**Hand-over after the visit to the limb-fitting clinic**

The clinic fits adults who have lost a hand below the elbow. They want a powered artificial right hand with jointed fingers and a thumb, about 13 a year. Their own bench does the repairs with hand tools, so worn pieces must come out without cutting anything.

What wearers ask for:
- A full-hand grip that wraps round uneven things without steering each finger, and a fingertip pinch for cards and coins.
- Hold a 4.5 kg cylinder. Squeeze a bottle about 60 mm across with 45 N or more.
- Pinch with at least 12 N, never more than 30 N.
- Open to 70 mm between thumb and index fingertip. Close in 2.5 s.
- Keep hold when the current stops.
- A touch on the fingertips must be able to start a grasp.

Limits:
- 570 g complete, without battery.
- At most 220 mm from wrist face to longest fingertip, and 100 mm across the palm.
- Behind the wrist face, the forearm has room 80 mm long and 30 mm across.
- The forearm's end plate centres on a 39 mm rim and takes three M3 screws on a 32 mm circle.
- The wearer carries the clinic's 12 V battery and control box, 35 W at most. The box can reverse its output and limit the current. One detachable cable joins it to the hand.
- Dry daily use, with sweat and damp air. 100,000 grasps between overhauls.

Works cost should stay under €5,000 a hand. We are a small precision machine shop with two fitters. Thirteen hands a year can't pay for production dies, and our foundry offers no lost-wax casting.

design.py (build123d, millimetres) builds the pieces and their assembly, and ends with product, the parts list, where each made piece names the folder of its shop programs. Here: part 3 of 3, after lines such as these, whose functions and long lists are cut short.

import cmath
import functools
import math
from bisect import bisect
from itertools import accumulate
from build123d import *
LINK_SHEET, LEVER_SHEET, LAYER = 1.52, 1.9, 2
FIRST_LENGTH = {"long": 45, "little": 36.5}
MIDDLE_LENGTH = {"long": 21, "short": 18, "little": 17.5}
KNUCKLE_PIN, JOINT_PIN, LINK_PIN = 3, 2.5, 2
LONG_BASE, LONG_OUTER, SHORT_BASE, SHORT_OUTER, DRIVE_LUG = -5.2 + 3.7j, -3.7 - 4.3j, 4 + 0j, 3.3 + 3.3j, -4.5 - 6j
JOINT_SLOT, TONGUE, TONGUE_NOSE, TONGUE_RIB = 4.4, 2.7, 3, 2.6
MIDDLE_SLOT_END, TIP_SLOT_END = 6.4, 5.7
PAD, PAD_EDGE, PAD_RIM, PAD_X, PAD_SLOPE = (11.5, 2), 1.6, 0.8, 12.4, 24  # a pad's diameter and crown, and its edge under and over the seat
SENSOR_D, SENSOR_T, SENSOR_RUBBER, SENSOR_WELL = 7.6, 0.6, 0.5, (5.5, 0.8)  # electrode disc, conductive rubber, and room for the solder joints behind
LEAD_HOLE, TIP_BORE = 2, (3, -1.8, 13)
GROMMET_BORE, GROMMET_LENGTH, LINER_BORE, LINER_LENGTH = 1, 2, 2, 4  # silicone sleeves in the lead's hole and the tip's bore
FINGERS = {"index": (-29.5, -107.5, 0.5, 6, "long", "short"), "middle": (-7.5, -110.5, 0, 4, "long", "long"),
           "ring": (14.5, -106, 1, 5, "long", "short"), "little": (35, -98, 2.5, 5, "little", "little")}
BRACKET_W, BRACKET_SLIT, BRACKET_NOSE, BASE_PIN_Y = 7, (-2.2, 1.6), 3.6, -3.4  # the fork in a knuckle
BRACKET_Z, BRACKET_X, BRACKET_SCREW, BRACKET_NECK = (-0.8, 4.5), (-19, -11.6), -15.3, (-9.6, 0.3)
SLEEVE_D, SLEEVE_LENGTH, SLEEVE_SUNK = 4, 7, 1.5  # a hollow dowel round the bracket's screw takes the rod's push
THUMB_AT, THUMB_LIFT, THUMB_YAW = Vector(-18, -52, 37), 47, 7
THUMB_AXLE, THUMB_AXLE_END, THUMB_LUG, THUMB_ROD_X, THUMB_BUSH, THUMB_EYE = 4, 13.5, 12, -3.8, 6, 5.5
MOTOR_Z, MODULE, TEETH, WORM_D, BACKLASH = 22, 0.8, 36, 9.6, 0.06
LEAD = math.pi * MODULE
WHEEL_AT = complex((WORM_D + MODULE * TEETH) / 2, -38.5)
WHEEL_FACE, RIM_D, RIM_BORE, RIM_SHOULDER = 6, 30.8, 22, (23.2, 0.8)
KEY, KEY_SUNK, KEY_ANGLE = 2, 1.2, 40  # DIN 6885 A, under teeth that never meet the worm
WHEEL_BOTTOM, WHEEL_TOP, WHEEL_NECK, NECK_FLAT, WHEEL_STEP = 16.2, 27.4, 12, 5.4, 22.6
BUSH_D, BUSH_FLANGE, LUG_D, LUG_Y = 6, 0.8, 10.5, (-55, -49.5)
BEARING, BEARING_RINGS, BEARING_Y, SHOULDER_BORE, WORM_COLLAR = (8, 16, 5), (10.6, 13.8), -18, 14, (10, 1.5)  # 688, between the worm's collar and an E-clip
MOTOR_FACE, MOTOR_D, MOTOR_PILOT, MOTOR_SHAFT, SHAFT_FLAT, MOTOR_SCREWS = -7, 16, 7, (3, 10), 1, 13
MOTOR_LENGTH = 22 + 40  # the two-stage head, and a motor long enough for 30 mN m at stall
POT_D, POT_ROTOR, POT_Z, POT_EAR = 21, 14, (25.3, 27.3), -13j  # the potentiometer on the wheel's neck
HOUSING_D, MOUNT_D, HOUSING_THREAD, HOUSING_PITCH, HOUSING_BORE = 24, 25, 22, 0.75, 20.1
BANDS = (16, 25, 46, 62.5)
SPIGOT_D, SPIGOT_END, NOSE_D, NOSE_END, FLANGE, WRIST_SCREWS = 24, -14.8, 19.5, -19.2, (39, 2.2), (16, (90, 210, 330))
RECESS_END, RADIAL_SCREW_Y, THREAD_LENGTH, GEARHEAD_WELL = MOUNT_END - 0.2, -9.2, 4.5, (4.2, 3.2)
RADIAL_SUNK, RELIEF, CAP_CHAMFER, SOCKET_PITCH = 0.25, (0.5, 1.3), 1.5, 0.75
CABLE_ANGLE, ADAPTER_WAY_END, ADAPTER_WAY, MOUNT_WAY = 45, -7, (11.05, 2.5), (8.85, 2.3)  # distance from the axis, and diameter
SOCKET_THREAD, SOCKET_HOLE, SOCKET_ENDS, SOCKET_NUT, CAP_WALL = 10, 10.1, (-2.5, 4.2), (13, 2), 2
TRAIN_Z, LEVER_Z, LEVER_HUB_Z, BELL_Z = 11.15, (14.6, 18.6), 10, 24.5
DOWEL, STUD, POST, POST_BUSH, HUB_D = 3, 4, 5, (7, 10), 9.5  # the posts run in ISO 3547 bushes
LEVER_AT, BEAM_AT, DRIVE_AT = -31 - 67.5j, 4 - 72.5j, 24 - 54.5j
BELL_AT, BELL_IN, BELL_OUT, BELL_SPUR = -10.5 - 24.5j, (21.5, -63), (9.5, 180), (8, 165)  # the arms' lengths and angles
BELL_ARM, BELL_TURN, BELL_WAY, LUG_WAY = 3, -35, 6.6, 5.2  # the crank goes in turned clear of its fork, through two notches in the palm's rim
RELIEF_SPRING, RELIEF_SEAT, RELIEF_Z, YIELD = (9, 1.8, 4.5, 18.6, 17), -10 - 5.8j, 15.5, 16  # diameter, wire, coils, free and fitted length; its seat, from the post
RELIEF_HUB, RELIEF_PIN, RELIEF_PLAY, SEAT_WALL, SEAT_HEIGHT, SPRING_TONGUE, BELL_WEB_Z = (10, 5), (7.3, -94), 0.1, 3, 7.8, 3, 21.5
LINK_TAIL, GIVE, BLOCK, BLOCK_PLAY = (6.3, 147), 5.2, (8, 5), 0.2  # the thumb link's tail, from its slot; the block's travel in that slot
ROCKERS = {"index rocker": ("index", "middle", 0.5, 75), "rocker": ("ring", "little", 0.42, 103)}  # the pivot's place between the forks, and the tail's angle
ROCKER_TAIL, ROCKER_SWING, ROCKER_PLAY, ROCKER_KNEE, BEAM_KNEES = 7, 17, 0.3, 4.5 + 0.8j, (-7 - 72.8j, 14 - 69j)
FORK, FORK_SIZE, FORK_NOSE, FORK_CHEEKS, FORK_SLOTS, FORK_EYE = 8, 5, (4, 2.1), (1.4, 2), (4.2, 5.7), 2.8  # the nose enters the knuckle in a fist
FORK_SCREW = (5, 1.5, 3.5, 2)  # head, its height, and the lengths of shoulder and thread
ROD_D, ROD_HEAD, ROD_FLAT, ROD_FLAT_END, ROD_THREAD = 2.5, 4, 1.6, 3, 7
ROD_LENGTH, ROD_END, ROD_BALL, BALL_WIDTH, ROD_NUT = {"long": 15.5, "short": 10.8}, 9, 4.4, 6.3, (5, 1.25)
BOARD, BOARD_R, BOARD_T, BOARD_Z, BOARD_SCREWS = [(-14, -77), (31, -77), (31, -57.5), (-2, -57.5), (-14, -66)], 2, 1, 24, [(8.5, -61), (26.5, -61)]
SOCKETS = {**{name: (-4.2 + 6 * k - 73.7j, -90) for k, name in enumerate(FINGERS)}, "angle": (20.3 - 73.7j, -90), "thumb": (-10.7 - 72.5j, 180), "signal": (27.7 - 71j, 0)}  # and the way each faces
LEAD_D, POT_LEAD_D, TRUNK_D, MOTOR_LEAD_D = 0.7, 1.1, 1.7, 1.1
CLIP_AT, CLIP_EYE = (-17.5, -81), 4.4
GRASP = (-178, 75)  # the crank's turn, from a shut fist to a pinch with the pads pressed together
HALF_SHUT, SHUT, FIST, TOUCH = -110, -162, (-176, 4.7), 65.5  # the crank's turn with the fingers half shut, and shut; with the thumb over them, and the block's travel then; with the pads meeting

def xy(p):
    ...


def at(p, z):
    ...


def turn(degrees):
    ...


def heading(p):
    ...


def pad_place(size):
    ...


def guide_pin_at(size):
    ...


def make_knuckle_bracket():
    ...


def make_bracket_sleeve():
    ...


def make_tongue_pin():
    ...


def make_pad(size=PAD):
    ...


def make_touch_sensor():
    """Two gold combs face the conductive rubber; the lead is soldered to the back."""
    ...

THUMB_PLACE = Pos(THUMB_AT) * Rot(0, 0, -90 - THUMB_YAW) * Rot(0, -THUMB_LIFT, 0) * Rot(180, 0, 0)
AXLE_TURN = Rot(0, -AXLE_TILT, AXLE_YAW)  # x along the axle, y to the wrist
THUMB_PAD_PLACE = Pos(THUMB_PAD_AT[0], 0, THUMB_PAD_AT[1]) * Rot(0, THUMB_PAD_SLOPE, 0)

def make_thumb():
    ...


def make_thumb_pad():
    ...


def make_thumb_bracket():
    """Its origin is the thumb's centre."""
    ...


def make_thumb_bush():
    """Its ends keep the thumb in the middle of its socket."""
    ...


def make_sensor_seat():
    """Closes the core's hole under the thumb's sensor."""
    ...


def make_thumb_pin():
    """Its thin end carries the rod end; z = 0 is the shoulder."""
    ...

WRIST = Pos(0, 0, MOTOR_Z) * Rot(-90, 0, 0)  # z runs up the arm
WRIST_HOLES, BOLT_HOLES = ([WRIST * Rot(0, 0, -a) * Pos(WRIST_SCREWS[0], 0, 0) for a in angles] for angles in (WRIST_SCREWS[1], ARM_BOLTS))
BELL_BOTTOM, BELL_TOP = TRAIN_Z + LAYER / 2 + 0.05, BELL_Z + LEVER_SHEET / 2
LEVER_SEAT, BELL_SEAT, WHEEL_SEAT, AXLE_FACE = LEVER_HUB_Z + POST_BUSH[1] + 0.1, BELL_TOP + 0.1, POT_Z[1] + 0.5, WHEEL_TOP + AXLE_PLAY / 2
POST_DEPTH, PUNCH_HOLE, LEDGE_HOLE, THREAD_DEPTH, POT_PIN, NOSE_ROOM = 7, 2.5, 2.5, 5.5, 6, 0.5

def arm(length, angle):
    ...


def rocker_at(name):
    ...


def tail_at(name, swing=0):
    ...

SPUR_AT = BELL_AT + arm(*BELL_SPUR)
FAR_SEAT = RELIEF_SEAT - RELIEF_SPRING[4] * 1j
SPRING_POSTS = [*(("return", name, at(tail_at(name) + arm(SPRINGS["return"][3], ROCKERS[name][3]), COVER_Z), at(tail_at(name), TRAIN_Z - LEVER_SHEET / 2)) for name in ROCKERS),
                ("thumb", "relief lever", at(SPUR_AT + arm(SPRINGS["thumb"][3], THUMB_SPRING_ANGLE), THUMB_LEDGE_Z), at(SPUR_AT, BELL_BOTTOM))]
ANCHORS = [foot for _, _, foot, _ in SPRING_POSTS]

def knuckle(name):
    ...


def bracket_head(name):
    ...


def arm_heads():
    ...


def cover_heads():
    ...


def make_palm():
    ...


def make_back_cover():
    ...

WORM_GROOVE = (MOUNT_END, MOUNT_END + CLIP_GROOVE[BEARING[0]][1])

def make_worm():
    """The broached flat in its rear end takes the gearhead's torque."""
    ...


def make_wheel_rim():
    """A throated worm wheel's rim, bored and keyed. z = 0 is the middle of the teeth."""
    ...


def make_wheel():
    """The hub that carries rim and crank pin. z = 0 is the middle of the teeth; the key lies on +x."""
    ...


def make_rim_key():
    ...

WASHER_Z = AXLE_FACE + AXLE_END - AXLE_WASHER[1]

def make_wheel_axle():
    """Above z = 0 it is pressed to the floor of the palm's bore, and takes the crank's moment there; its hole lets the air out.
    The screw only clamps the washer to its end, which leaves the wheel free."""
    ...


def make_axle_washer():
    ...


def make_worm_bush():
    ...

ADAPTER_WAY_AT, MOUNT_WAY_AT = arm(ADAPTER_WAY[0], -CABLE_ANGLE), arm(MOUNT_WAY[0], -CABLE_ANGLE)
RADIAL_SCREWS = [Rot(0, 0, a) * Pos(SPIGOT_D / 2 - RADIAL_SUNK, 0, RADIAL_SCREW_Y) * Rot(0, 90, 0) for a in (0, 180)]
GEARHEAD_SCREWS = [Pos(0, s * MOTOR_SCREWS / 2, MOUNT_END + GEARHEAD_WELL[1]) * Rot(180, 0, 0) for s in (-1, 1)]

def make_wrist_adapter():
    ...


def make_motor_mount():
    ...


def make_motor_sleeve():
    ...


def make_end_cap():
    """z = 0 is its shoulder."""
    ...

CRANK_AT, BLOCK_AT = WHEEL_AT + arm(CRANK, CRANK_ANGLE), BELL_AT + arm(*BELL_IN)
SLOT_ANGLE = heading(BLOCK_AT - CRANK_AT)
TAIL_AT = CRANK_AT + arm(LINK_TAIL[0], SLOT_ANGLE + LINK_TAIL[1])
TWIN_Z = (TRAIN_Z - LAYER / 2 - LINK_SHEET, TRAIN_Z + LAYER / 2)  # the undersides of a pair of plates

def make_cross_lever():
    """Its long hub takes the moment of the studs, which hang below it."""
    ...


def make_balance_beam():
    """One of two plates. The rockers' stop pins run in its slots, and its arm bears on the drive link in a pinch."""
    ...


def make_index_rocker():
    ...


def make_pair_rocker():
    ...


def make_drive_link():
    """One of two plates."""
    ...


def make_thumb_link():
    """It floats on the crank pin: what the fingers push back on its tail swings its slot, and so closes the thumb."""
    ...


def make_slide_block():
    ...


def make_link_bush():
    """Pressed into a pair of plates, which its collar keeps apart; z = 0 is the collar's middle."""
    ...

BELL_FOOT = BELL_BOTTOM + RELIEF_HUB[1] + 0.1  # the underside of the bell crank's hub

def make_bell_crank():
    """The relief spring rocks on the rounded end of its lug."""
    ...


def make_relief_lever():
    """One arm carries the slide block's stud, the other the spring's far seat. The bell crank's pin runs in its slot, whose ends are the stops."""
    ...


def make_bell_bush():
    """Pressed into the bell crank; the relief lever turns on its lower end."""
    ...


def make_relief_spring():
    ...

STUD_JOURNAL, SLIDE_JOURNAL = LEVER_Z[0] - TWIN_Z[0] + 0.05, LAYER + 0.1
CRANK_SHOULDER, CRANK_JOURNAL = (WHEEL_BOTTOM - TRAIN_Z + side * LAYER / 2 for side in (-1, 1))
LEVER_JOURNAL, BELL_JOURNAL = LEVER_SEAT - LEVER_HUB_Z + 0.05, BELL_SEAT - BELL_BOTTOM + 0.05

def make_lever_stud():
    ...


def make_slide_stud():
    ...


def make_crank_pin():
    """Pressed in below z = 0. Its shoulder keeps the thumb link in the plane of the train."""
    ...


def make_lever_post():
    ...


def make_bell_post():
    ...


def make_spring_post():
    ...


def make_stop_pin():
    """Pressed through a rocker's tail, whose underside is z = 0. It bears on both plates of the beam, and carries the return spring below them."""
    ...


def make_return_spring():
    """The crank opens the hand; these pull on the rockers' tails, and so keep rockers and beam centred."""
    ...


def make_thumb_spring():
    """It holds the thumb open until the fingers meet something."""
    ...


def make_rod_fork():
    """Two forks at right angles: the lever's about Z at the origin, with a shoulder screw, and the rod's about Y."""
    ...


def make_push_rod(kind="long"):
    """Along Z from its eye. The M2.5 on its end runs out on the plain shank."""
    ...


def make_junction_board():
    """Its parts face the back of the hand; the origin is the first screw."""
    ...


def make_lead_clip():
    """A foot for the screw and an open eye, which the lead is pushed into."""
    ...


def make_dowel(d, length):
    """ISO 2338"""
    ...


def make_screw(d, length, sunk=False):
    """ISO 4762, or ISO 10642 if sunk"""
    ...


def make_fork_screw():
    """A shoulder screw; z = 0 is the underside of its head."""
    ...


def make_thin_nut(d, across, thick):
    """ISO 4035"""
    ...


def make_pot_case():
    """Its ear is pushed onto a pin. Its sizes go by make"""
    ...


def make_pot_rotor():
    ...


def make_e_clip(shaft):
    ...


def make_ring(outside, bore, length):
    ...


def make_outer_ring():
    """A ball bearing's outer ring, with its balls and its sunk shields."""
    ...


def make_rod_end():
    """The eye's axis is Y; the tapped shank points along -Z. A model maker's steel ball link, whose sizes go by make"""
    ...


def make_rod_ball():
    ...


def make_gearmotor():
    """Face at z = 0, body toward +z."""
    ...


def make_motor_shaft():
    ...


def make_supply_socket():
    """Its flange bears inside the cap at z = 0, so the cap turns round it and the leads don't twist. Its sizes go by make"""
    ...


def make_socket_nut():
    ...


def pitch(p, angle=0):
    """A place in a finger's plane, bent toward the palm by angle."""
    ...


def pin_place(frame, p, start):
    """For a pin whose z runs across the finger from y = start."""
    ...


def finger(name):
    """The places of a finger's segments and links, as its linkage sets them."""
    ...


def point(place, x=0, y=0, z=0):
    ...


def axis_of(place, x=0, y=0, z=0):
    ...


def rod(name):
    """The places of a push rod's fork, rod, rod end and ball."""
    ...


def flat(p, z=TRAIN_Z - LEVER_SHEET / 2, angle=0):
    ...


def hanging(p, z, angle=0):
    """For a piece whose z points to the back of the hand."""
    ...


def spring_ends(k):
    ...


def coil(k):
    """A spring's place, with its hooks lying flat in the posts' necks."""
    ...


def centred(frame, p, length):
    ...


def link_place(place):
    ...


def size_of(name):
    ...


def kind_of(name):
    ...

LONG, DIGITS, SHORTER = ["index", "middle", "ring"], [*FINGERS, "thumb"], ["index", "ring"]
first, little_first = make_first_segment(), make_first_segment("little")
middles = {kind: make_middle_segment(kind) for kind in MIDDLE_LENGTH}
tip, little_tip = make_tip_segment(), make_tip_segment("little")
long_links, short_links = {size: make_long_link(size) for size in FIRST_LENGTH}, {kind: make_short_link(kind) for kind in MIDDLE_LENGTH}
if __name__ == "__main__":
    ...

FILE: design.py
    bracket, pad, sensor, rubber = make_knuckle_bracket(), make_pad(), make_touch_sensor(), make_ring(SENSOR_D, 0, SENSOR_RUBBER)
    fork, fork_screw, short_rod, nut, rod_end, ball = make_rod_fork(), make_fork_screw(), make_push_rod("short"), make_thin_nut(ROD_D, *ROD_NUT), make_rod_end(), make_rod_ball()
    tongue_pin, grommet, liner = make_tongue_pin(), make_ring(LEAD_HOLE - 0.02, GROMMET_BORE, GROMMET_LENGTH), make_ring(TIP_BORE[0] - 0.02, LINER_BORE, LINER_LENGTH)
    beam, drive_link, link_bush, post_bush = make_balance_beam(), make_drive_link(), make_link_bush(), make_ring(POST_BUSH[0], POST, POST_BUSH[1])
    spring_post, stop_pin, spring, sleeve = make_spring_post(), make_stop_pin(), make_return_spring(), make_bracket_sleeve()
    pads, grommet_z = [*(finger(n)["tip"] * pad_place(size_of(n)) for n in FINGERS), THUMB_PLACE * THUMB_PAD_PLACE], -PAD_EDGE - SENSOR_WELL[1] - GROMMET_LENGTH
    wheel, motor, thumb_hinge = flat(WHEEL_AT, MOTOR_Z, KEY_ANGLE), WRIST * Pos(0, 0, MOTOR_FACE), Pos(THUMB_AT) * AXLE_TURN * Rot(0, 90, 0)
    lever_stud, slide_stud, crank_pin = hanging(BEAM_AT, LEVER_Z[0]), hanging(BLOCK_AT, BELL_BOTTOM), hanging(CRANK_AT, WHEEL_BOTTOM)
    lever_post, bell_post, worm_clip = hanging(LEVER_AT, LEVER_SEAT), hanging(BELL_AT, BELL_SEAT), WRIST * Pos(0, 0, WORM_GROOVE[0])
    relief_ends = [at(BELL_AT + seat, RELIEF_Z) for seat in (RELIEF_SEAT, FAR_SEAT)]
    board = hanging(complex(*BOARD_SCREWS[0]), BOARD_Z, 0)
    thumb_pin = rod("thumb")["ball"] * Pos(0, 0, BALL_WIDTH / 2) * Rot(180, 0, 0)
    assembly = Compound(children=[
        make_palm(),  # Palm-1
        make_back_cover(),  # Back cover-1
        *[place * make_screw(2.5, 12, True) for place in cover_heads()],  # Cover screw
        # Motor unit
        WRIST * make_wrist_adapter(),  # Wrist adapter-1
        *[place * Pos(0, 0, FLANGE[1]) * make_screw(2.5, 6, True) for place in WRIST_HOLES],  # Wrist screw
        WRIST * Pos(0, 0, BEARING_Y) * make_outer_ring(),  # Bearing outer ring-1
        WRIST * Pos(0, 0, BEARING_Y) * make_ring(BEARING_RINGS[0], BEARING[0], BEARING[2]),  # Bearing inner ring-1
        WRIST * make_worm(),  # Worm-1
        worm_clip * make_e_clip(BEARING[0]),  # Worm clip-1
        WRIST * Pos(0, 0, LUG_Y[0]) * make_worm_bush(),  # Worm bush-1
        WRIST * make_motor_mount(),  # Motor mount-1
        *[WRIST * place * make_screw(2, 5, True) for place in RADIAL_SCREWS],  # Mount screw
        motor * make_gearmotor(),  # Gearmotor-1
        motor * make_motor_shaft(),  # Motor shaft-1
        *[WRIST * place * make_screw(2, 6) for place in GEARHEAD_SCREWS],  # Gearhead screw
        WRIST * Pos(0, 0, BANDS[1]) * make_motor_sleeve(),  # Motor sleeve-1
        WRIST * Pos(0, 0, BANDS[2]) * make_end_cap(),  # End cap-1
        WRIST * Pos(0, 0, BANDS[3] - CAP_WALL) * make_supply_socket(),  # Supply socket-1
        WRIST * Pos(0, 0, BANDS[3]) * make_socket_nut(),  # Socket nut-1
        # Wheel
        wheel * make_wheel(),  # Crank wheel-1
        wheel * make_wheel_rim(),  # Wheel rim-1
        wheel * Pos(RIM_BORE / 2 - KEY_SUNK, 0, 0) * make_rim_key(),  # Rim key-1
        flat(WHEEL_AT, AXLE_FACE) * make_wheel_axle(),  # Wheel axle-1
        flat(WHEEL_AT, WASHER_Z) * make_axle_washer(),  # Axle washer-1
        hanging(WHEEL_AT, WASHER_Z) * make_screw(3, 8, True),  # Axle screw-1
        crank_pin * make_crank_pin(),  # Crank pin-1
        flat(WHEEL_AT, POT_Z[0]) * make_pot_case(),  # Potentiometer-1
        wheel * Pos(0, 0, WHEEL_FACE / 2) * make_pot_rotor(),  # Potentiometer rotor-1
        flat(WHEEL_AT + POT_EAR, POT_Z[0]) * make_dowel(LINK_PIN, POT_PIN),  # Potentiometer pin-1
        # Levers
        flat(CRANK_AT, angle=SLOT_ANGLE) * make_thumb_link(),  # Thumb link-1
        flat(BLOCK_AT, angle=SLOT_ANGLE) * make_slide_block(),  # Slide block-1
        *[flat(TAIL_AT, z, heading(DRIVE_AT - TAIL_AT)) * drive_link for z in TWIN_Z],  # Drive link
        flat(LEVER_AT, LEVER_HUB_Z) * make_cross_lever(),  # Cross lever-1
        *[flat(BEAM_AT, z) * beam for z in TWIN_Z],  # Balance beam
        flat(rocker_at("index rocker")) * make_index_rocker(),  # Index rocker-1
        flat(rocker_at("rocker")) * make_pair_rocker(),  # Pair rocker-1
        flat(BELL_AT, BELL_FOOT) * make_bell_crank(),  # Bell crank-1
        flat(BELL_AT, BELL_BOTTOM) * make_bell_bush(),  # Bell bush-1
        flat(BELL_AT, BELL_BOTTOM) * make_relief_lever(),  # Relief lever-1
        hanging(BELL_AT + arm(*RELIEF_PIN), BELL_WEB_Z) * make_dowel(DOWEL, 8),  # Relief pin-1
        Pos(relief_ends[0]) * Rot(90, 0, 0) * make_relief_spring(),  # Relief spring-1
        *[flat(p, TRAIN_Z) * link_bush for p in (BEAM_AT, DRIVE_AT)],  # Link bush
        *[flat(p, TRAIN_Z - 2.5) * make_dowel(DOWEL, 5) for p in (*map(rocker_at, ROCKERS), TAIL_AT)],  # Plate pin
        flat(LEVER_AT, LEVER_HUB_Z) * post_bush,  # Post bush-1
        lever_post * make_lever_post(),  # Lever post-1
        bell_post * make_bell_post(),  # Bell post-1
        lever_stud * make_lever_stud(),  # Lever stud-1
        hanging(DRIVE_AT, LEVER_Z[1]) * make_dowel(STUD, 10),  # Drive pin-1
        slide_stud * make_slide_stud(),  # Slide stud-1
        *[place * Pos(0, 0, journal + 0.05) * make_e_clip(DOWEL) for place, journal in ((crank_pin, CRANK_JOURNAL), (slide_stud, SLIDE_JOURNAL))],  # Stud clip
        lever_stud * Pos(0, 0, STUD_JOURNAL + 0.05) * make_e_clip(STUD),  # Beam clip-1
        *[place * Pos(0, 0, journal + 0.05) * make_e_clip(POST) for place, journal in ((lever_post, LEVER_JOURNAL), (bell_post, BELL_JOURNAL))],  # Post clip
        *[Pos(foot) * Rot(180, 0, 0) * spring_post for foot in (*ANCHORS, at(SPUR_AT, BELL_BOTTOM))],  # Spring post
        *[hanging(tail_at(name), TRAIN_Z - LEVER_SHEET / 2) * stop_pin for name in ROCKERS],  # Stop pin
        *[coil(k) * spring for k in range(2)],  # Return spring
        coil(2) * make_thumb_spring(),  # Thumb spring-1
        # Push rods
        *[rod(n)["fork"] * fork for n in DIGITS],  # Rod fork
        *[rod(n)["fork"] * Pos(0, 0, LAYER / 2 - FORK_SCREW[2]) * Rot(180, 0, 0) * fork_screw for n in DIGITS],  # Fork screw
        *[centred(rod(n)["fork"], FORK + 0j, FORK_NOSE[0]) * make_dowel(LINK_PIN, FORK_NOSE[0]) for n in DIGITS],  # Fork pin
        *[rod(n)["rod"] * short_rod for n in FINGERS],  # Short push rod
        rod("thumb")["rod"] * make_push_rod(),  # Push rod-1
        *[rod(n)["end"] * Pos(0, 0, -ROD_END - ROD_NUT[1]) * nut for n in DIGITS],  # Lock nut
        *[rod(n)["end"] * rod_end for n in DIGITS],  # Rod end
        *[rod(n)["ball"] * ball for n in DIGITS],  # Rod ball
        # Fingers
        *[knuckle(n) * bracket for n in FINGERS],  # Knuckle bracket
        *[knuckle(n) * Pos(BRACKET_SCREW, 0, BRACKET_Z[1] - SLEEVE_SUNK + 0.1) * sleeve for n in FINGERS],  # Bracket sleeve
        *[bracket_head(n) * make_screw(2.5, 14, True) for n in FINGERS],  # Bracket screw
        *[finger(n)["first"] * first for n in LONG],  # First segment
        finger("little")["first"] * little_first,  # Little first segment-1
        *[finger(n)["middle"] * middles["short"] for n in SHORTER],  # Middle segment
        finger("middle")["middle"] * middles["long"],  # Long middle segment-1
        finger("little")["middle"] * middles["little"],  # Little middle segment-1
        *[finger(n)["tip"] * tip for n in LONG],  # Tip segment
        finger("little")["tip"] * little_tip,  # Little tip segment-1
        *[link_place(finger(n)["long"]) * long_links["long"] for n in LONG],  # Long link
        link_place(finger("little")["long"]) * long_links["little"],  # Little long link-1
        *[link_place(finger(n)["short"]) * short_links["short"] for n in SHORTER],  # Short link
        link_place(finger("middle")["short"]) * short_links["long"],  # Middle short link-1
        link_place(finger("little")["short"]) * short_links["little"],  # Little short link-1
        *[centred(finger(n)["first"], 0j, 18) * make_dowel(KNUCKLE_PIN, 18) for n in LONG],  # Knuckle pin
        centred(finger("little")["first"], 0j, 16) * make_dowel(KNUCKLE_PIN, 16),  # Little knuckle pin-1
        *[centred(finger(n)["middle"], 0j, 14) * make_dowel(JOINT_PIN, 14) for n in LONG],  # Middle pin
        centred(finger("little")["middle"], 0j, 12) * make_dowel(JOINT_PIN, 12),  # Joint pin
        *[centred(finger(n)["tip"], 0j, 12) * make_dowel(JOINT_PIN, 12) for n in LONG],  # Joint pin
        centred(finger("little")["tip"], 0j, 10) * make_dowel(JOINT_PIN, 10),  # Little tip pin-1
        *[pin_place(knuckle(n), LONG_BASE, BASE_PIN_Y) * make_dowel(LINK_PIN, 6) for n in FINGERS],  # Base pin
        *[centred(finger(n)["middle"], LONG_OUTER, 8) * make_dowel(LINK_PIN, 8) for n in FINGERS],  # Link pin
        *[centred(finger(n)["tip"], SHORT_OUTER, 8) * make_dowel(LINK_PIN, 8) for n in FINGERS],  # Link pin

        *[centred(finger(n)["first"], FIRST_LENGTH[size_of(n)] + SHORT_BASE, JOINT_SLOT - 0.1) * tongue_pin for n in FINGERS],  # Tongue pin
        *[centred(finger(n)["first"], p, 12) * make_dowel(LINK_PIN, 12) for n in LONG for p in (DRIVE_LUG, guide_pin_at("long"))],  # Cross pin
        *[centred(finger("little")["first"], p, 10) * make_dowel(LINK_PIN, 10) for p in (DRIVE_LUG, guide_pin_at("little"))],  # Little cross pin
        *[place * pad for place in pads[:4]],  # Pad
        *[place * Pos(0, 0, -PAD_EDGE) * sensor for place in pads],  # Touch sensor
        *[place * Pos(0, 0, SENSOR_T - PAD_EDGE) * rubber for place in pads],  # Sensor rubber
        *[place * Pos(0, 0, grommet_z) * grommet for place in pads],  # Lead grommet
        *[finger(n)["tip"] * Pos(TIP_SLOT_END, 0, TIP_BORE[1]) * Rot(0, 90, 0) * liner for n in FINGERS],  # Tip grommet
        # Thumb
        THUMB_PLACE * make_thumb(),  # Thumb-1
        pads[4] * make_thumb_pad(),  # Thumb pad-1
        Pos(THUMB_AT) * make_thumb_bracket(),  # Thumb bracket-1
        thumb_hinge * make_thumb_bush(),  # Thumb bush-1
        *[place * make_screw(2.5, 8) for place in arm_heads()],  # Thumb bracket screw
        thumb_hinge * Pos(0, 0, 0.7 - THUMB_AXLE_END) * make_dowel(THUMB_AXLE, 28),  # Thumb axle-1
        thumb_pin * make_thumb_pin(),  # Thumb pin-1
        pads[4] * Pos(0, 0, grommet_z) * make_sensor_seat(),  # Sensor seat-1
        # Wiring
        board * make_junction_board(),  # Junction board-1
        *[hanging(complex(*p), BOARD_Z - BOARD_T) * make_screw(2, 5) for p in (*BOARD_SCREWS, CLIP_AT)],  # Board screw
        hanging(complex(*CLIP_AT), BOARD_Z) * make_lead_clip(),  # Lead clip-1
    ])

    OCHRE, UP = "#c9a04e paint", (0, 0, 1)
    MOTOR_NAME = "DC gear motor 16 x 62 mm, 12 V 35 W peak, 30 mN m at stall, with suppressor and high-power planetary head 21:1, 0.6 N m"
    POT_NAME = "hollow-shaft potentiometer 21 x 2, bore 12, 10 kohm over 340 degrees"

    def made(material, finish, *names):
        return {name: {"folder": name.lower().replace(" ", "_"), "material": material, "finish": finish} for name in names}

    def hinge(name, on, moves, place, axis, **more):
        return {"name": name, "type": "hinge", "on": on, "moves": moves, "at": place, "axis": axis, **more}

    def thread(male, d, pitch, start, end):
        return {"male": male, "d": d, "pitch": pitch, "from": start, "to": end}

    pieces = {
        **made("aluminium A356", OCHRE, "Palm", "Thumb"),  # heat treated to T6 between casting and machining
        **made("aluminium 6061-T6", OCHRE, "Back cover", "First segment", "Little first segment", "Middle segment", "Long middle segment", "Little middle segment", "Tip segment", "Little tip segment"),
        **made("aluminium 6061-T6", "anodised aluminium", "Wrist adapter", "Motor sleeve"),
        **made("aluminium 6061-T6", "black anodised", "Motor mount", "End cap"),
        **made("aluminium 6061-T6", "aluminium", "Sensor seat"),
        **made("aluminium 7075-T6", "anodised aluminium", "Cross lever", "Bell crank", "Relief lever", "Thumb bracket"),
        **made("phosphor bronze", "bronze", "Crank wheel", "Worm bush", "Knuckle bracket", "Thumb bush", "Link bush", "Bell bush", "Slide block", "Tongue pin"),
        **made("stainless spring steel 301", "stainless steel", "Drive link", "Thumb link", "Balance beam", "Index rocker", "Pair rocker",
               "Long link", "Little long link", "Short link", "Middle short link", "Little short link"),
        **made("stainless steel 420", "stainless steel", "Wheel axle", "Crank pin", "Lever stud", "Slide stud", "Lever post", "Bell post", "Thumb pin", "Stop pin"),
        **made("stainless steel 304", "stainless steel", "Return spring"),
        **made("spring steel", "zinc steel", "Thumb spring", "Relief spring"),  # the relief spring is of valve-spring wire, shot-peened before plating and baked straight after it
        **made("stainless steel 303", "stainless steel", "Bracket sleeve", "Axle washer", "Spring post", "Rod fork", "Push rod", "Short push rod"),
        **made("PA12", "white plastic", "Lead clip"),
        **made("case-hardening steel 16MnCr5", "steel", "Worm"),
        **made("rubber NR", "#c9a04e rubber", "Pad", "Thumb pad"),
        **made("FR4", "green", "Junction board", "Touch sensor"),
        **{name: {"bought": kind} for name, kind in {
            "Wrist screw": "ISO10642 M2.5x6", "Mount screw": "ISO10642 M2x5", "Gearhead screw": "ISO4762 M2x6", "Axle screw": "ISO10642 M3x8",
            "Board screw": "ISO4762 M2x5", "Lock nut": "ISO4035 M2.5", "Worm clip": "DIN6799 6",
            "Bearing outer ring": "BEARING 688", "Bearing inner ring": "BEARING 688", "Post clip": "DIN6799 4", "Beam clip": "DIN6799 3.2", "Stud clip": "DIN6799 2.3",
            "Plate pin": "ISO2338 3x5", "Relief pin": "ISO2338 3x8", "Drive pin": "ISO2338 4x10", "Potentiometer pin": "ISO2338 2x6",
            "Knuckle pin": "ISO2338 3x18", "Little knuckle pin": "ISO2338 3x16", "Middle pin": "ISO2338 2.5x14", "Joint pin": "ISO2338 2.5x12", "Little tip pin": "ISO2338 2.5x10", "Thumb axle": "ISO2338 4x28",
            "Base pin": "ISO2338 2x6", "Link pin": "ISO2338 2x8", "Cross pin": "ISO2338 2x12", "Little cross pin": "ISO2338 2x10", "Fork pin": "ISO2338 2x4"}.items()},
        "Bracket screw": {"bought": "ISO10642 M2.5x14", "finish": OCHRE},
        "Cover screw": {"bought": "ISO10642 M2.5x12", "finish": OCHRE},
        "Thumb bracket screw": {"bought": "ISO4762 M2.5x8", "finish": OCHRE},
        "Fork screw": {"bought": "shoulder screw 3 x 3.5, M2", "material": "steel", "finish": "stainless steel", "grams": 0.4,
                       "threads": [thread(True, 2, 0.4, (0, 0, -FORK_SCREW[2]), (0, 0, -sum(FORK_SCREW[2:])))]},
        "Post bush": {"bought": "wrapped plain bush ISO 3547, 5 x 7 x 10, PTFE-lined", "material": "steel", "finish": "steel", "grams": 1.4},
        "Wheel rim": {"bought": "throated worm wheel rim, CuSn12, module 0.8, 36 teeth, face 6, bore 22 H7", "material": "phosphor bronze", "finish": "bronze", "grams": 15.3},
        "Rim key": {"bought": "parallel key DIN 6885 A 2 x 2 x 6", "material": "steel", "finish": "steel", "grams": 0.2},
        "Potentiometer": {"bought": POT_NAME, "material": "PA6-GF30", "finish": "black plastic", "grams": 0.8},
        "Potentiometer rotor": {"bought": POT_NAME, "material": "PA6-GF30", "finish": "black plastic", "grams": 0.2},
        "Gearmotor": {"bought": MOTOR_NAME, "material": "steel", "finish": "steel", "grams": 69, "threads": [thread(False, 2, 0.4, (0, s * MOTOR_SCREWS / 2, 0), (0, s * MOTOR_SCREWS / 2, 4)) for s in (-1, 1)]},
        "Motor shaft": {"bought": MOTOR_NAME, "material": "steel", "finish": "steel", "grams": 1},
        "Rod end": {"bought": "rod end M2.5, bore 2", "material": "steel", "finish": "stainless steel", "grams": 0.9, "threads": [thread(False, ROD_D, 0.45, (0, 0, -ROD_END), (0, 0, -3.4))]},
        "Rod ball": {"bought": "rod end M2.5, bore 2", "material": "steel", "finish": "stainless steel", "grams": 0.3},
        "Supply socket": {"bought": "panel socket M10 x 0.75, 7 poles, 4.5 A, keyed", "material": "brass", "finish": "black plastic", "grams": 3, "threads": [thread(True, SOCKET_THREAD, SOCKET_PITCH, (0, 0, 0), (0, 0, SOCKET_ENDS[1]))]},
        "Socket nut": {"bought": "ring nut M10 x 0.75", "material": "brass", "finish": "chrome", "grams": 0.8, "threads": [thread(False, SOCKET_THREAD, SOCKET_PITCH, (0, 0, 0), (0, 0, SOCKET_NUT[1]))]},
        "Sensor rubber": {"bought": "pressure-conductive rubber disc 7.6 x 0.5", "material": "silicone", "finish": "black rubber", "grams": 0.04},
        "Lead grommet": {"bought": "silicone sleeve 1 x 2 x 2", "material": "silicone", "finish": "white rubber", "grams": 0.01},
        "Tip grommet": {"bought": "silicone sleeve 2 x 3 x 4", "material": "silicone", "finish": "white rubber", "grams": 0.02},
    }
    for name, male, start, end in (("Motor mount", True, BANDS[1] + RELIEF[1], BANDS[1] + THREAD_LENGTH), ("Motor sleeve", False, 0, THREAD_LENGTH + 1),
                                   ("Motor sleeve", False, BANDS[2] - BANDS[1] - THREAD_LENGTH - 1, BANDS[2] - BANDS[1]), ("End cap", True, -THREAD_LENGTH, -RELIEF[1])):
        pieces[name].setdefault("threads", []).append(thread(male, HOUSING_THREAD, HOUSING_PITCH, (0, 0, start), (0, 0, end)))
    for name, kind in (("Push rod", "long"), ("Short push rod", "short")):
        pieces[name]["threads"] = [thread(True, ROD_D, 0.45, (0, 0, ROD_LENGTH[kind] - ROD_THREAD), (0, 0, ROD_LENGTH[kind]))]

    bodies = {
        "palm": ["Palm-1"],
        "worm": ["Worm-1", "Worm clip-1", "Bearing inner ring-1", "Motor shaft-1"],
        "wheel": ["Crank wheel-1", "Wheel rim-1", "Rim key-1", "Potentiometer rotor-1", "Crank pin-1", "Stud clip-1"],
        "thumb link": ["Thumb link-1"], "slide block": ["Slide block-1"],
        "drive link": ["Drive link-1", "Drive link-2", "Link bush-2", "Plate pin-3"],
        "cross lever": ["Cross lever-1", "Post bush-1", "Lever stud-1", "Beam clip-1", "Drive pin-1"],
        "beam": ["Balance beam-1", "Balance beam-2", "Link bush-1", "Plate pin-1", "Plate pin-2"],
        "index rocker": ["Index rocker-1", "Stop pin-1"], "rocker": ["Pair rocker-1", "Stop pin-2"],
        "bell crank": ["Bell crank-1", "Bell bush-1", "Relief pin-1"], "relief lever": ["Relief lever-1", "Slide stud-1", "Stud clip-2", "Spring post-4"],
        "thumb": ["Thumb-1", "Thumb axle-1", "Thumb pin-1", "Rod ball-5", "Thumb pad-1", "Touch sensor-5", "Sensor rubber-5", "Sensor seat-1", "Lead grommet-5"],
    }
    # Every thread has threadlocker, and the worm and pivots have grease; neither is listed as a join
    pressed = {"Palm-1": ["Worm bush-1", "Lever post-1", "Bell post-1", "Wheel axle-1", "Potentiometer pin-1", *(f"Spring post-{k}" for k in (1, 2, 3)), *(f"Bracket sleeve-{k}" for k in (1, 2, 3, 4))],
               "Crank wheel-1": ["Crank pin-1", "Wheel rim-1"], "Thumb-1": ["Thumb axle-1", "Thumb pin-1"], "Thumb bracket-1": ["Thumb bush-1"],
               "Cross lever-1": ["Post bush-1", "Lever stud-1", "Drive pin-1"], "Bell crank-1": ["Bell bush-1", "Relief pin-1"], "Relief lever-1": ["Slide stud-1", "Spring post-4"],
               "Potentiometer-1": ["Potentiometer pin-1"], "Index rocker-1": ["Stop pin-1"], "Pair rocker-1": ["Stop pin-2"],
               **{f"Balance beam-{k}": ["Link bush-1", "Plate pin-1", "Plate pin-2"] for k in (1, 2)}, **{f"Drive link-{k}": ["Link bush-2", "Plate pin-3"] for k in (1, 2)}}
    joins = [*([piece, holder, "press"] for holder in pressed for piece in pressed[holder]),
             *([piece, "Thumb-1", "glue"] for piece in ("Thumb pad-1", "Touch sensor-5", "Sensor seat-1")), ["Lead grommet-5", "Sensor seat-1", "glue"]]
    thumb_axis, slot_way = axis_of(thumb_hinge, z=1), at(turn(SLOT_ANGLE), 0)
    AT_REST = {"thumb give": 0, "thumb relief": 0, **{name: 0 for name in ROCKERS}}  # where the springs keep them while the hand is empty
    ROCKER_STOP = ROCKER_SWING + math.degrees(ROCKER_PLAY / ROCKER_TAIL)
    # The hinges that follow the crank have no range of their own. Truly the knuckles go from their heels' stops to 82 degrees, the middle joints to 88, the end joints to 72
    # and the thumb 22 out and 12 in
    joints = [
        hinge("grasp", "palm", "wheel", at(WHEEL_AT, MOTOR_Z), UP, range=GRASP, after=AT_REST),
        hinge("worm", "palm", "worm", (0, 0, MOTOR_Z), (0, 1, 0)),
        hinge("thumb link", "wheel", "thumb link", at(CRANK_AT, TRAIN_Z), UP),
        {"name": "thumb give", "type": "slide", "on": "thumb link", "moves": "slide block", "at": at(BLOCK_AT, TRAIN_Z), "axis": slot_way, "range": (0, GIVE), "holds_by": "load"},
        hinge("drive link", "thumb link", "drive link", at(TAIL_AT, TRAIN_Z), UP),
        hinge("cross lever", "palm", "cross lever", at(LEVER_AT, LEVER_Z[0]), UP),
        hinge("beam", "cross lever", "beam", at(BEAM_AT, TRAIN_Z), UP),
        *(hinge(name, "beam", name, at(rocker_at(name), TRAIN_Z), UP, range=(-ROCKER_STOP, ROCKER_STOP),
                after={"grasp": HALF_SHUT, **{other: 0 for other in AT_REST if other != name}}) for name in ROCKERS),
        hinge("bell crank", "palm", "bell crank", at(BELL_AT, BELL_Z), UP),
        hinge("thumb relief", "bell crank", "relief lever", at(BELL_AT, RELIEF_Z), UP, range=(-YIELD, 0), after={"grasp": 0, "thumb give": 0}),
        hinge("thumb", "palm", "thumb", THUMB_AT, thumb_axis),
    ]
    loops = [{"between": ["drive link", "cross lever"], "at": at(DRIVE_AT, TRAIN_Z), "axis": UP}, {"between": ["slide block", "relief lever"], "at": at(BLOCK_AT, TRAIN_Z), "axis": UP}]
    # The copies that make up each finger: first, middle and tip segment, long and short link, knuckle, middle and tip pin
    COPIES = {"index": ("First segment-1", "Middle segment-1", "Tip segment-1", "Long link-1", "Short link-1", "Knuckle pin-1", "Middle pin-1", "Joint pin-2"),
              "middle": ("First segment-2", "Long middle segment-1", "Tip segment-2", "Long link-2", "Middle short link-1", "Knuckle pin-2", "Middle pin-2", "Joint pin-3"),
              "ring": ("First segment-3", "Middle segment-2", "Tip segment-3", "Long link-3", "Short link-2", "Knuckle pin-3", "Middle pin-3", "Joint pin-4"),
              "little": ("Little first segment-1", "Little middle segment-1", "Little tip segment-1", "Little long link-1", "Little short link-1", "Little knuckle pin-1", "Joint pin-1", "Little tip pin-1")}
    CROSS_PINS = {**{n: (f"Cross pin-{2 * k + 1}", f"Cross pin-{2 * k + 2}") for k, n in enumerate(LONG)}, "little": ("Little cross pin-1", "Little cross pin-2")}
    RODS = dict(zip(DIGITS, (*(f"Short push rod-{k}" for k in range(1, 5)), "Push rod-1")))
    for k, (n, (seg1, seg2, seg3, long, short, pin1, pin2, pin3)) in enumerate(COPIES.items(), 1):
        f, axis = finger(n), axis_of(knuckle(n), y=-1)
        pins = {seg1: [pin1, f"Tongue pin-{k}", *CROSS_PINS[n]], seg2: [pin2, f"Link pin-{k}"], seg3: [pin3, f"Link pin-{k + 4}"], f"Knuckle bracket-{k}": [f"Base pin-{k}"]}
        bodies |= {f"{n} first": [seg1, *pins[seg1], f"Rod ball-{k}"], f"{n} middle": [seg2, *pins[seg2]], f"{n} tip": [seg3, *pins[seg3], f"Pad-{k}", f"Touch sensor-{k}", f"Sensor rubber-{k}", f"Lead grommet-{k}", f"Tip grommet-{k}"],
                   f"{n} long link": [long], f"{n} short link": [short]}
        joins += [*([pin, holder, "press"] for holder in pins for pin in pins[holder]), *([f"{piece}-{k}", seg3, "glue"] for piece in ("Pad", "Touch sensor", "Lead grommet", "Tip grommet"))]
        joints += [hinge(f"{n} knuckle", "palm", f"{n} first", f["first"].position, axis), hinge(f"{n} middle joint", f"{n} first", f"{n} middle", f["middle"].position, axis),
                   hinge(f"{n} end joint", f"{n} middle", f"{n} tip", f["tip"].position, axis),
                   hinge(f"{n} long link", "palm", f"{n} long link", f["long"].position, axis), hinge(f"{n} short link", f"{n} first", f"{n} short link", f["short"].position, axis)]
        loops += [{"between": [f"{n} long link", f"{n} middle"], "at": (f["middle"] * pitch(LONG_OUTER)).position, "axis": axis},
                  {"between": [f"{n} short link", f"{n} tip"], "at": (f["tip"] * pitch(SHORT_OUTER)).position, "axis": axis}]
    for k, (n, lever) in enumerate(zip(DIGITS, ("index rocker", "index rocker", "rocker", "rocker", "bell crank")), 1):
        r = rod(n)
        bodies |= {f"{n} fork": [f"Rod fork-{k}", f"Fork pin-{k}", f"Fork screw-{k}"], f"{n} rod": [RODS[n], f"Lock nut-{k}", f"Rod end-{k}"]}
        joins.append([f"Fork pin-{k}", f"Rod fork-{k}", "press"])
        joints += [hinge(f"{n} fork", lever, f"{n} fork", r["fork"].position, UP), hinge(f"{n} rod", f"{n} fork", f"{n} rod", r["rod"].position, axis_of(r["fork"], y=1))]
        loops.append({"between": [f"{n} rod", "thumb" if n == "thumb" else f"{n} first"], "type": "ball", "at": r["ball"].position})

    def put(names, way=None, travel=30, **more):
        return {"put": [names] if isinstance(names, str) else list(names), **({"from": way, "travel": travel} if way else {}), **more}

    def copies(name, *numbers):
        return [f"{name}-{k}" for k in numbers]

    def clip(name, place):
        return put(name, axis_of(place, x=-1), 6)

    def pad_steps(k, pad):
        return [put(piece, axis_of(pads[k - 1], z=1)) for piece in (f"Lead grommet-{k}", f"Touch sensor-{k}", f"Sensor rubber-{k}", pad)]

    def rod_steps(k, n):
        r = rod(n)
        return {"group": f"{n} rod", "steps": [put(RODS[n]), put(f"Rod fork-{k}", axis_of(r["fork"], x=-1)), put(f"Fork pin-{k}", axis_of(r["fork"], y=1)),
                                               put(f"Lock nut-{k}", axis_of(r["rod"], z=1)), put([f"Rod end-{k}", f"Rod ball-{k}"], axis_of(r["rod"], z=1))]}

    def finger_steps(k, n):
        seg1, seg2, seg3, long, short, pin1, pin2, pin3 = COPIES[n]
        f, side, rear = finger(n), axis_of(knuckle(n), y=1), axis_of(knuckle(n), x=-1)
        return [put(seg1), put(CROSS_PINS[n][1], side),
                {"group": f"{n} middle", "steps": [put(seg2), put(long, axis_of(f["long"], x=-1)), put(f"Link pin-{k}", side)]},
                put(f"@{n} middle", axis_of(f["long"], x=1), 60), put(pin2, side), put(short, axis_of(f["middle"], x=1)), put(f"Tongue pin-{k}", side),
                {"group": f"{n} tip", "steps": [put(seg3), put(f"Tip grommet-{k}", axis_of(f["tip"], x=-1))]}, put(f"@{n} tip", axis_of(f["tip"], x=1)),
                put([pin3, f"Link pin-{k + 4}"], side), *pad_steps(k, f"Pad-{k}"),
                put(f"Knuckle bracket-{k}", rear), put([pin1, f"Base pin-{k}"], side),
                rod_steps(k, n), put(f"@{n} rod", DOWN), put(CROSS_PINS[n][0], side)]

    DOWN, REAR, FRONT = (0, 0, -1), (0, 1, 0), (0, -1, 0)
    order = [
        put("Palm-1"), put("Worm bush-1", REAR, 60), put(["Lever post-1", "Bell post-1", "Wheel axle-1", "Potentiometer pin-1", *copies("Spring post", 1, 2, 3)], DOWN, 40),
        {"group": "thumb", "steps": [
            put("Thumb-1"), put("Sensor seat-1", axis_of(pads[4], z=1)), *pad_steps(5, "Thumb pad-1"), rod_steps(5, "thumb"), put("@thumb rod", axis_of(thumb_hinge, x=1)), put("Thumb pin-1", thumb_axis),
            {"group": "thumb bracket", "steps": [put("Thumb bracket-1"), put("Thumb bush-1", thumb_axis)]}, put("@thumb bracket", axis_of(thumb_hinge, y=1)), put("Thumb axle-1", thumb_axis)]},
        put("@thumb", UP, 60, turn={"at": THUMB_AT, "axis": (1, 0, 0), "angle": -60}), put(copies("Thumb bracket screw", 1, 2), UP),
        put(["Junction board-1", "Lead clip-1"], DOWN), put(copies("Board screw", 1, 2, 3), DOWN),
        {"group": "wheel", "steps": [put("Crank wheel-1"), put("Rim key-1", axis_of(wheel, x=1)), put("Wheel rim-1", UP), put("Crank pin-1", DOWN),
                                     put(["Potentiometer-1", "Potentiometer rotor-1"], UP)]},
        put("@wheel", DOWN, 35), put("Axle washer-1", DOWN), put("Axle screw-1", DOWN, 40),
        {"group": "motor unit", "steps": [
            put("Wrist adapter-1"),
            {"group": "worm", "steps": [put("Worm-1"), put(["Bearing outer ring-1", "Bearing inner ring-1"], REAR), clip("Worm clip-1", worm_clip)]},
            put("@worm", REAR, 80),
            {"group": "motor", "steps": [put("Motor mount-1"), put(["Gearmotor-1", "Motor shaft-1"], REAR, 50), put(copies("Gearhead screw", 1, 2), FRONT)]},
            put("@motor", REAR, 40), *(put(f"Mount screw-{k}", axis_of(WRIST * place, z=1)) for k, place in enumerate(RADIAL_SCREWS, 1)),
            put("Motor sleeve-1", REAR, 40), {"group": "cap", "steps": [put("End cap-1"), put("Supply socket-1", FRONT)]}, put("@cap", REAR), put("Socket nut-1", REAR)]},
        put("@motor unit", path=[(0, 6 * LEAD, 0), (0, 45, 0)], lead=LEAD, at=(0, 0, MOTOR_Z)), put(copies("Wrist screw", 1, 2, 3), REAR, 70),
        {"group": "bell crank", "steps": [put("Bell crank-1"), put("Bell bush-1", UP)]},
        put("@bell crank", DOWN, turn={"at": at(BELL_AT, BELL_Z), "axis": UP, "angle": BELL_TURN}), put("Fork screw-5", DOWN),
        {"group": "relief lever", "steps": [put("Relief lever-1"), put(["Slide stud-1", "Spring post-4"], DOWN), put("Relief spring-1", path=[(0, 2, 0), (-15, 0, 0)])]},
        put("@relief lever", DOWN, turn={"at": at(BELL_AT, RELIEF_Z), "axis": UP, "angle": YIELD}), clip("Post clip-2", bell_post), put("Relief pin-1", DOWN),
        {"group": "levers", "steps": [
            put("Cross lever-1"), put("Post bush-1", UP), put(["Lever stud-1", "Drive pin-1"], DOWN),
            *({"group": name, "steps": [put(bodies[name][0]), put(bodies[name][1], DOWN)]} for name in ROCKERS),
            {"group": "beam", "steps": [put("Balance beam-2"), put(["Link bush-1", *copies("Plate pin", 1, 2)], DOWN), *(put(f"@{name}", DOWN) for name in ROCKERS), put("Balance beam-1", DOWN)]},
            put("@beam", DOWN), clip("Beam clip-1", lever_stud)]},
        put("@levers", DOWN), clip("Post clip-1", lever_post),
        *(step for k, n in enumerate(FINGERS, 1) for step in ({"group": n, "steps": finger_steps(k, n)}, put(f"@{n}", axis_of(knuckle(n), x=1), 45),
                                                              *(put(f"Bracket {piece}-{k}", axis_of(knuckle(n), z=1)) for piece in ("sleeve", "screw")), put(f"Fork screw-{k}", DOWN))),
        {"group": "links", "steps": [put("Drive link-2"), put(["Link bush-2", "Plate pin-3"], DOWN), put("Thumb link-1", DOWN), put("Drive link-1", DOWN)]},
        put("@links", DOWN), put("Slide block-1", DOWN), clip("Stud clip-1", crank_pin), clip("Stud clip-2", slide_stud),
        put([*copies("Return spring", 1, 2), "Thumb spring-1"], DOWN),
        put("Back cover-1", DOWN), put(copies("Cover screw", 1, 2, 3), DOWN),
    ]

    def run(body, frame, *stations):
        return [[body, point(frame, *p), axis_of(frame, *way)] for p, way in stations]

    def plug(name):
        """A lead's last two stations: behind its plug, and at the socket's mouth."""
        place, facing = SOCKETS[name]
        return [(at(place + arm(reach, facing), plug_z), at(-turn(facing), 0)) for reach in (6.5, 3)]

    def finger_lead(k, n):
        f, first_length, middle_length, back = finger(n), FIRST_LENGTH[size_of(n)], MIDDLE_LENGTH[kind_of(n)], (-1, 0, 0)
        tie, side = guide_pin_at(size_of(n)).real, -1 if n in ("ring", "little") else 1
        across = [((CLIP_AT[0], CLIP_AT[1] - CLIP_EYE, BOARD_Z - 2), (1, 0, 0))] if n == "index" else []
        return [*run(f"{n} tip", pads[k], *through_grommet), *run(f"{n} tip", f["tip"], ((8.5, 0, -1.8), back), ((5.5, -0.5, -1.8), back), ((3, -1.35, -2.1), back)),
                *run(f"{n} middle", f["middle"], ((middle_length - 3.5, -1.4, -3.8), back), ((9.3, -3, 0.2), (-1, 0, 1.2)), ((5, -1.4, 2.55), back)),
                *run(f"{n} first", f["first"], ((first_length - 3, -1.4, 2.5), back), ((tie, -2.9, 2.9), (-1, 0, 0.2)), ((tie - 3.4, -1.4, 5.1), (-1, 0.8, 0.2)), ((tie - 6.5, 0.9, 4.6), back),
                     ((2.5, 0.9, 2.6), (-1, 0, -0.2))),
                *run("palm", knuckle(n), ((-4.5, 0.9, 0.5), (-1, 0, -0.8)), ((-9.3, 2 * side, -1), (-1, side, -0.1)), ((-13.5, 4.4 * side, -0.4), (-1, 0.1 * side, 0.3)), ((-21.5, 4.8 * side, 2.6), (-1, 0.3 * side, 0.5))),
                *run("palm", Pos(), *across, *plug(n))]

    def trunk():
        """From its plug round the wheel, through the adapter and past the motor to the socket."""
        near, far = point(WRIST, *xy(ADAPTER_WAY_AT)), point(WRIST, *xy(arm(MOTOR_D / 2 + TRUNK_D / 2 + 0.1, -CABLE_ANGLE)))
        return run("palm", Pos(), ((36.5, -62, 23.5), (0, 1, 0.3)), ((33.5, -44, 27.6), (-0.2, 1, 0.1)), ((28, -28.5, 28.2), (-0.9, 1, 0.05)), ((14.5, -23.3, 29.3), (-1, 0.2, 0.05)),
                   ((near.X, SPIGOT_END - 1, near.Z), REAR), *(((far.X, y, far.Z), REAR) for y in (ADAPTER_WAY_END, motor_rear - 0.5)), ((0.5, socket_y, MOTOR_Z + 2), (-1, 0.3, -1)))

    through_grommet = [((0, 0, z), DOWN) for z in (-PAD_EDGE, grommet_z)]
    plug_z, motor_rear, socket_y = BOARD_Z - 2.3, MOTOR_FACE + MOTOR_LENGTH, BANDS[3] - CAP_WALL + SOCKET_ENDS[0]
    # Supply: 12 V, 3 A at most, from the battery through the fuse, main switch and reversing driver of the wearer's logic box, which is left out.
    # Socket poles 1 and 2: the driver's output, by the red and the black lead to the motor. Poles 3 and 4: 12 V, 20 mA for the board, by the grey five-core lead.
    # Pole 5: touch on thumb, index or middle finger, which starts a pinch. Pole 6: touch on ring or little finger, which starts a fist.
    # Pole 7: the crank's angle, from the potentiometer. By it the box finds the open hand, tells fist from pinch, stops at the ends of the crank's range,
    # and sets the current (2 A at most) so that the push on the beam stays at 580 N in a fist, a grip of 53 N, and at 400 N in a pinch.
    # The five-core lead comes with crimped contacts, and gets its plug once it is through the wrist.
    # The worm locks itself, so there is no brake; the main switch stops the drive. Each pair, three-core or five-core lead is drawn as one cable
    # The sensors' leads have a silicone sheath, and lie loose in the links' ways, whose edges are tumbled round.
    cables = [
        *({"d": LEAD_D, "finish": "white rubber", "through": finger_lead(k, n)} for k, n in enumerate(FINGERS)),
        {"d": LEAD_D, "finish": "white rubber", "through": [
            *run("thumb", pads[4], *through_grommet), *run("thumb", THUMB_PLACE, ((80, 0, 7.5), (-1, 0, -0.3)), ((50, 0, -2), (-1, 0, -0.2)), ((18, -1.5, -2), (-1, 0, 0.1))),
            *run("thumb", Pos(THUMB_AT) * AXLE_TURN, ((5, -5.8, 2.5), (0.3, 0, -1)), ((5, -5.8, -9), DOWN)),
            *run("palm", Pos(), ((-9, -61.5, plug_z), (-0.3, -1, -0.3)), ((-18, -67, plug_z), (-1, -0.7, 0)), *plug("thumb"))]},
        {"d": POT_LEAD_D, "finish": "blue plastic", "through": run(
            "palm", Pos(), (at(WHEEL_AT + arm(POT_D / 2, -125), sum(POT_Z) / 2), (-0.3, -1, 0)), ((14.5, -60, BOARD_Z + 1.3), (0.2, -1, 0)), ((14.5, -79, BOARD_Z + 1.3), FRONT),
            ((17.5, -83.5, BOARD_Z - 0.5), (1, 0, -0.6)), *plug("angle"))},
        {"d": TRUNK_D, "finish": "grey plastic", "through": [*run("palm", Pos(), (plug("signal")[1][0], (1, 0, 0))), *trunk()]},
        *({"d": MOTOR_LEAD_D, "finish": f"{colour} plastic", "through": run("palm", Pos(), ((2.1 * side, socket_y, MOTOR_Z), (side, -1, 0)), ((6.3 * side, motor_rear + 1, MOTOR_Z), (side, 0, 0)))}
          for colour, side in (("red", 1), ("black", -1))),
    ]

    product = {
        "name": "Belgrade hand",
        "yearly": 13,
        "pieces": pieces, "bodies": bodies, "joins": joins, "joints": joints, "loops": loops,
        "couples": [{"follows": "worm", "drive": "grasp", "ratio": TEETH, "between": ["Worm-1", "Wheel rim-1"]}],
        "stops": [{"joint": "thumb give", "at": end, "between": ["Slide block-1", "Thumb link-1"]} for end in (0, GIVE)]
                 + [{"joint": "thumb relief", "at": end, "between": ["Relief lever-1", "Relief pin-1"]} for end in (-YIELD, 0)]
                 + [{"joint": name, "at": side * ROCKER_STOP, "between": [f"Stop pin-{k}", "Balance beam-1"]} for k, name in enumerate(ROCKERS, 1) for side in (-1, 1)],
        "drives": [{"joint": "grasp", "by": ["Gearmotor-1", "Motor shaft-1"], "rated": 1.5, "peak": 4.8, "speed": 95}],
        "tools": [{"on": "Long middle segment-1", "at": point(finger("middle")["middle"], 11, 0, 5.8), "payload_kg": 4.5}],
        "springs": [{"copy": copy, "from": ["palm", spring_ends(k)[0]], "to": [SPRING_POSTS[k][1], spring_ends(k)[1]]} for k, copy in enumerate(("Return spring-1", "Return spring-2", "Thumb spring-1"))]
                   + [{"copy": "Relief spring-1", "from": ["bell crank", relief_ends[0]], "to": ["relief lever", relief_ends[1]]}],
        "cables": cables,
        "spec": {"grams": 570, "volts": 12, "watts": 35, "mates": [["Wrist adapter-1", f"PCD {2 * WRIST_SCREWS[0]}"]],
                 "work": [{"drive": "grasp", "by": "motor", "out": "middle knuckle", "travel": 75, "newtons": 4200, "rated": 4800}]},
        "order": order,
        "show": [{"move": {**AT_REST, "grasp": crank, "thumb give": give}, "seconds": seconds} for crank, give, seconds in ((SHUT, 0, 1.8), (*FIST, 0.5), (SHUT, 0, 0.5), (TOUCH, 0, 2.5), (0, 0, 0.8))],
        "stands": False, "mounted": ["Wrist adapter-1"], "part_of": "prosthetic arm",  # bolted to the forearm's end plate
    }
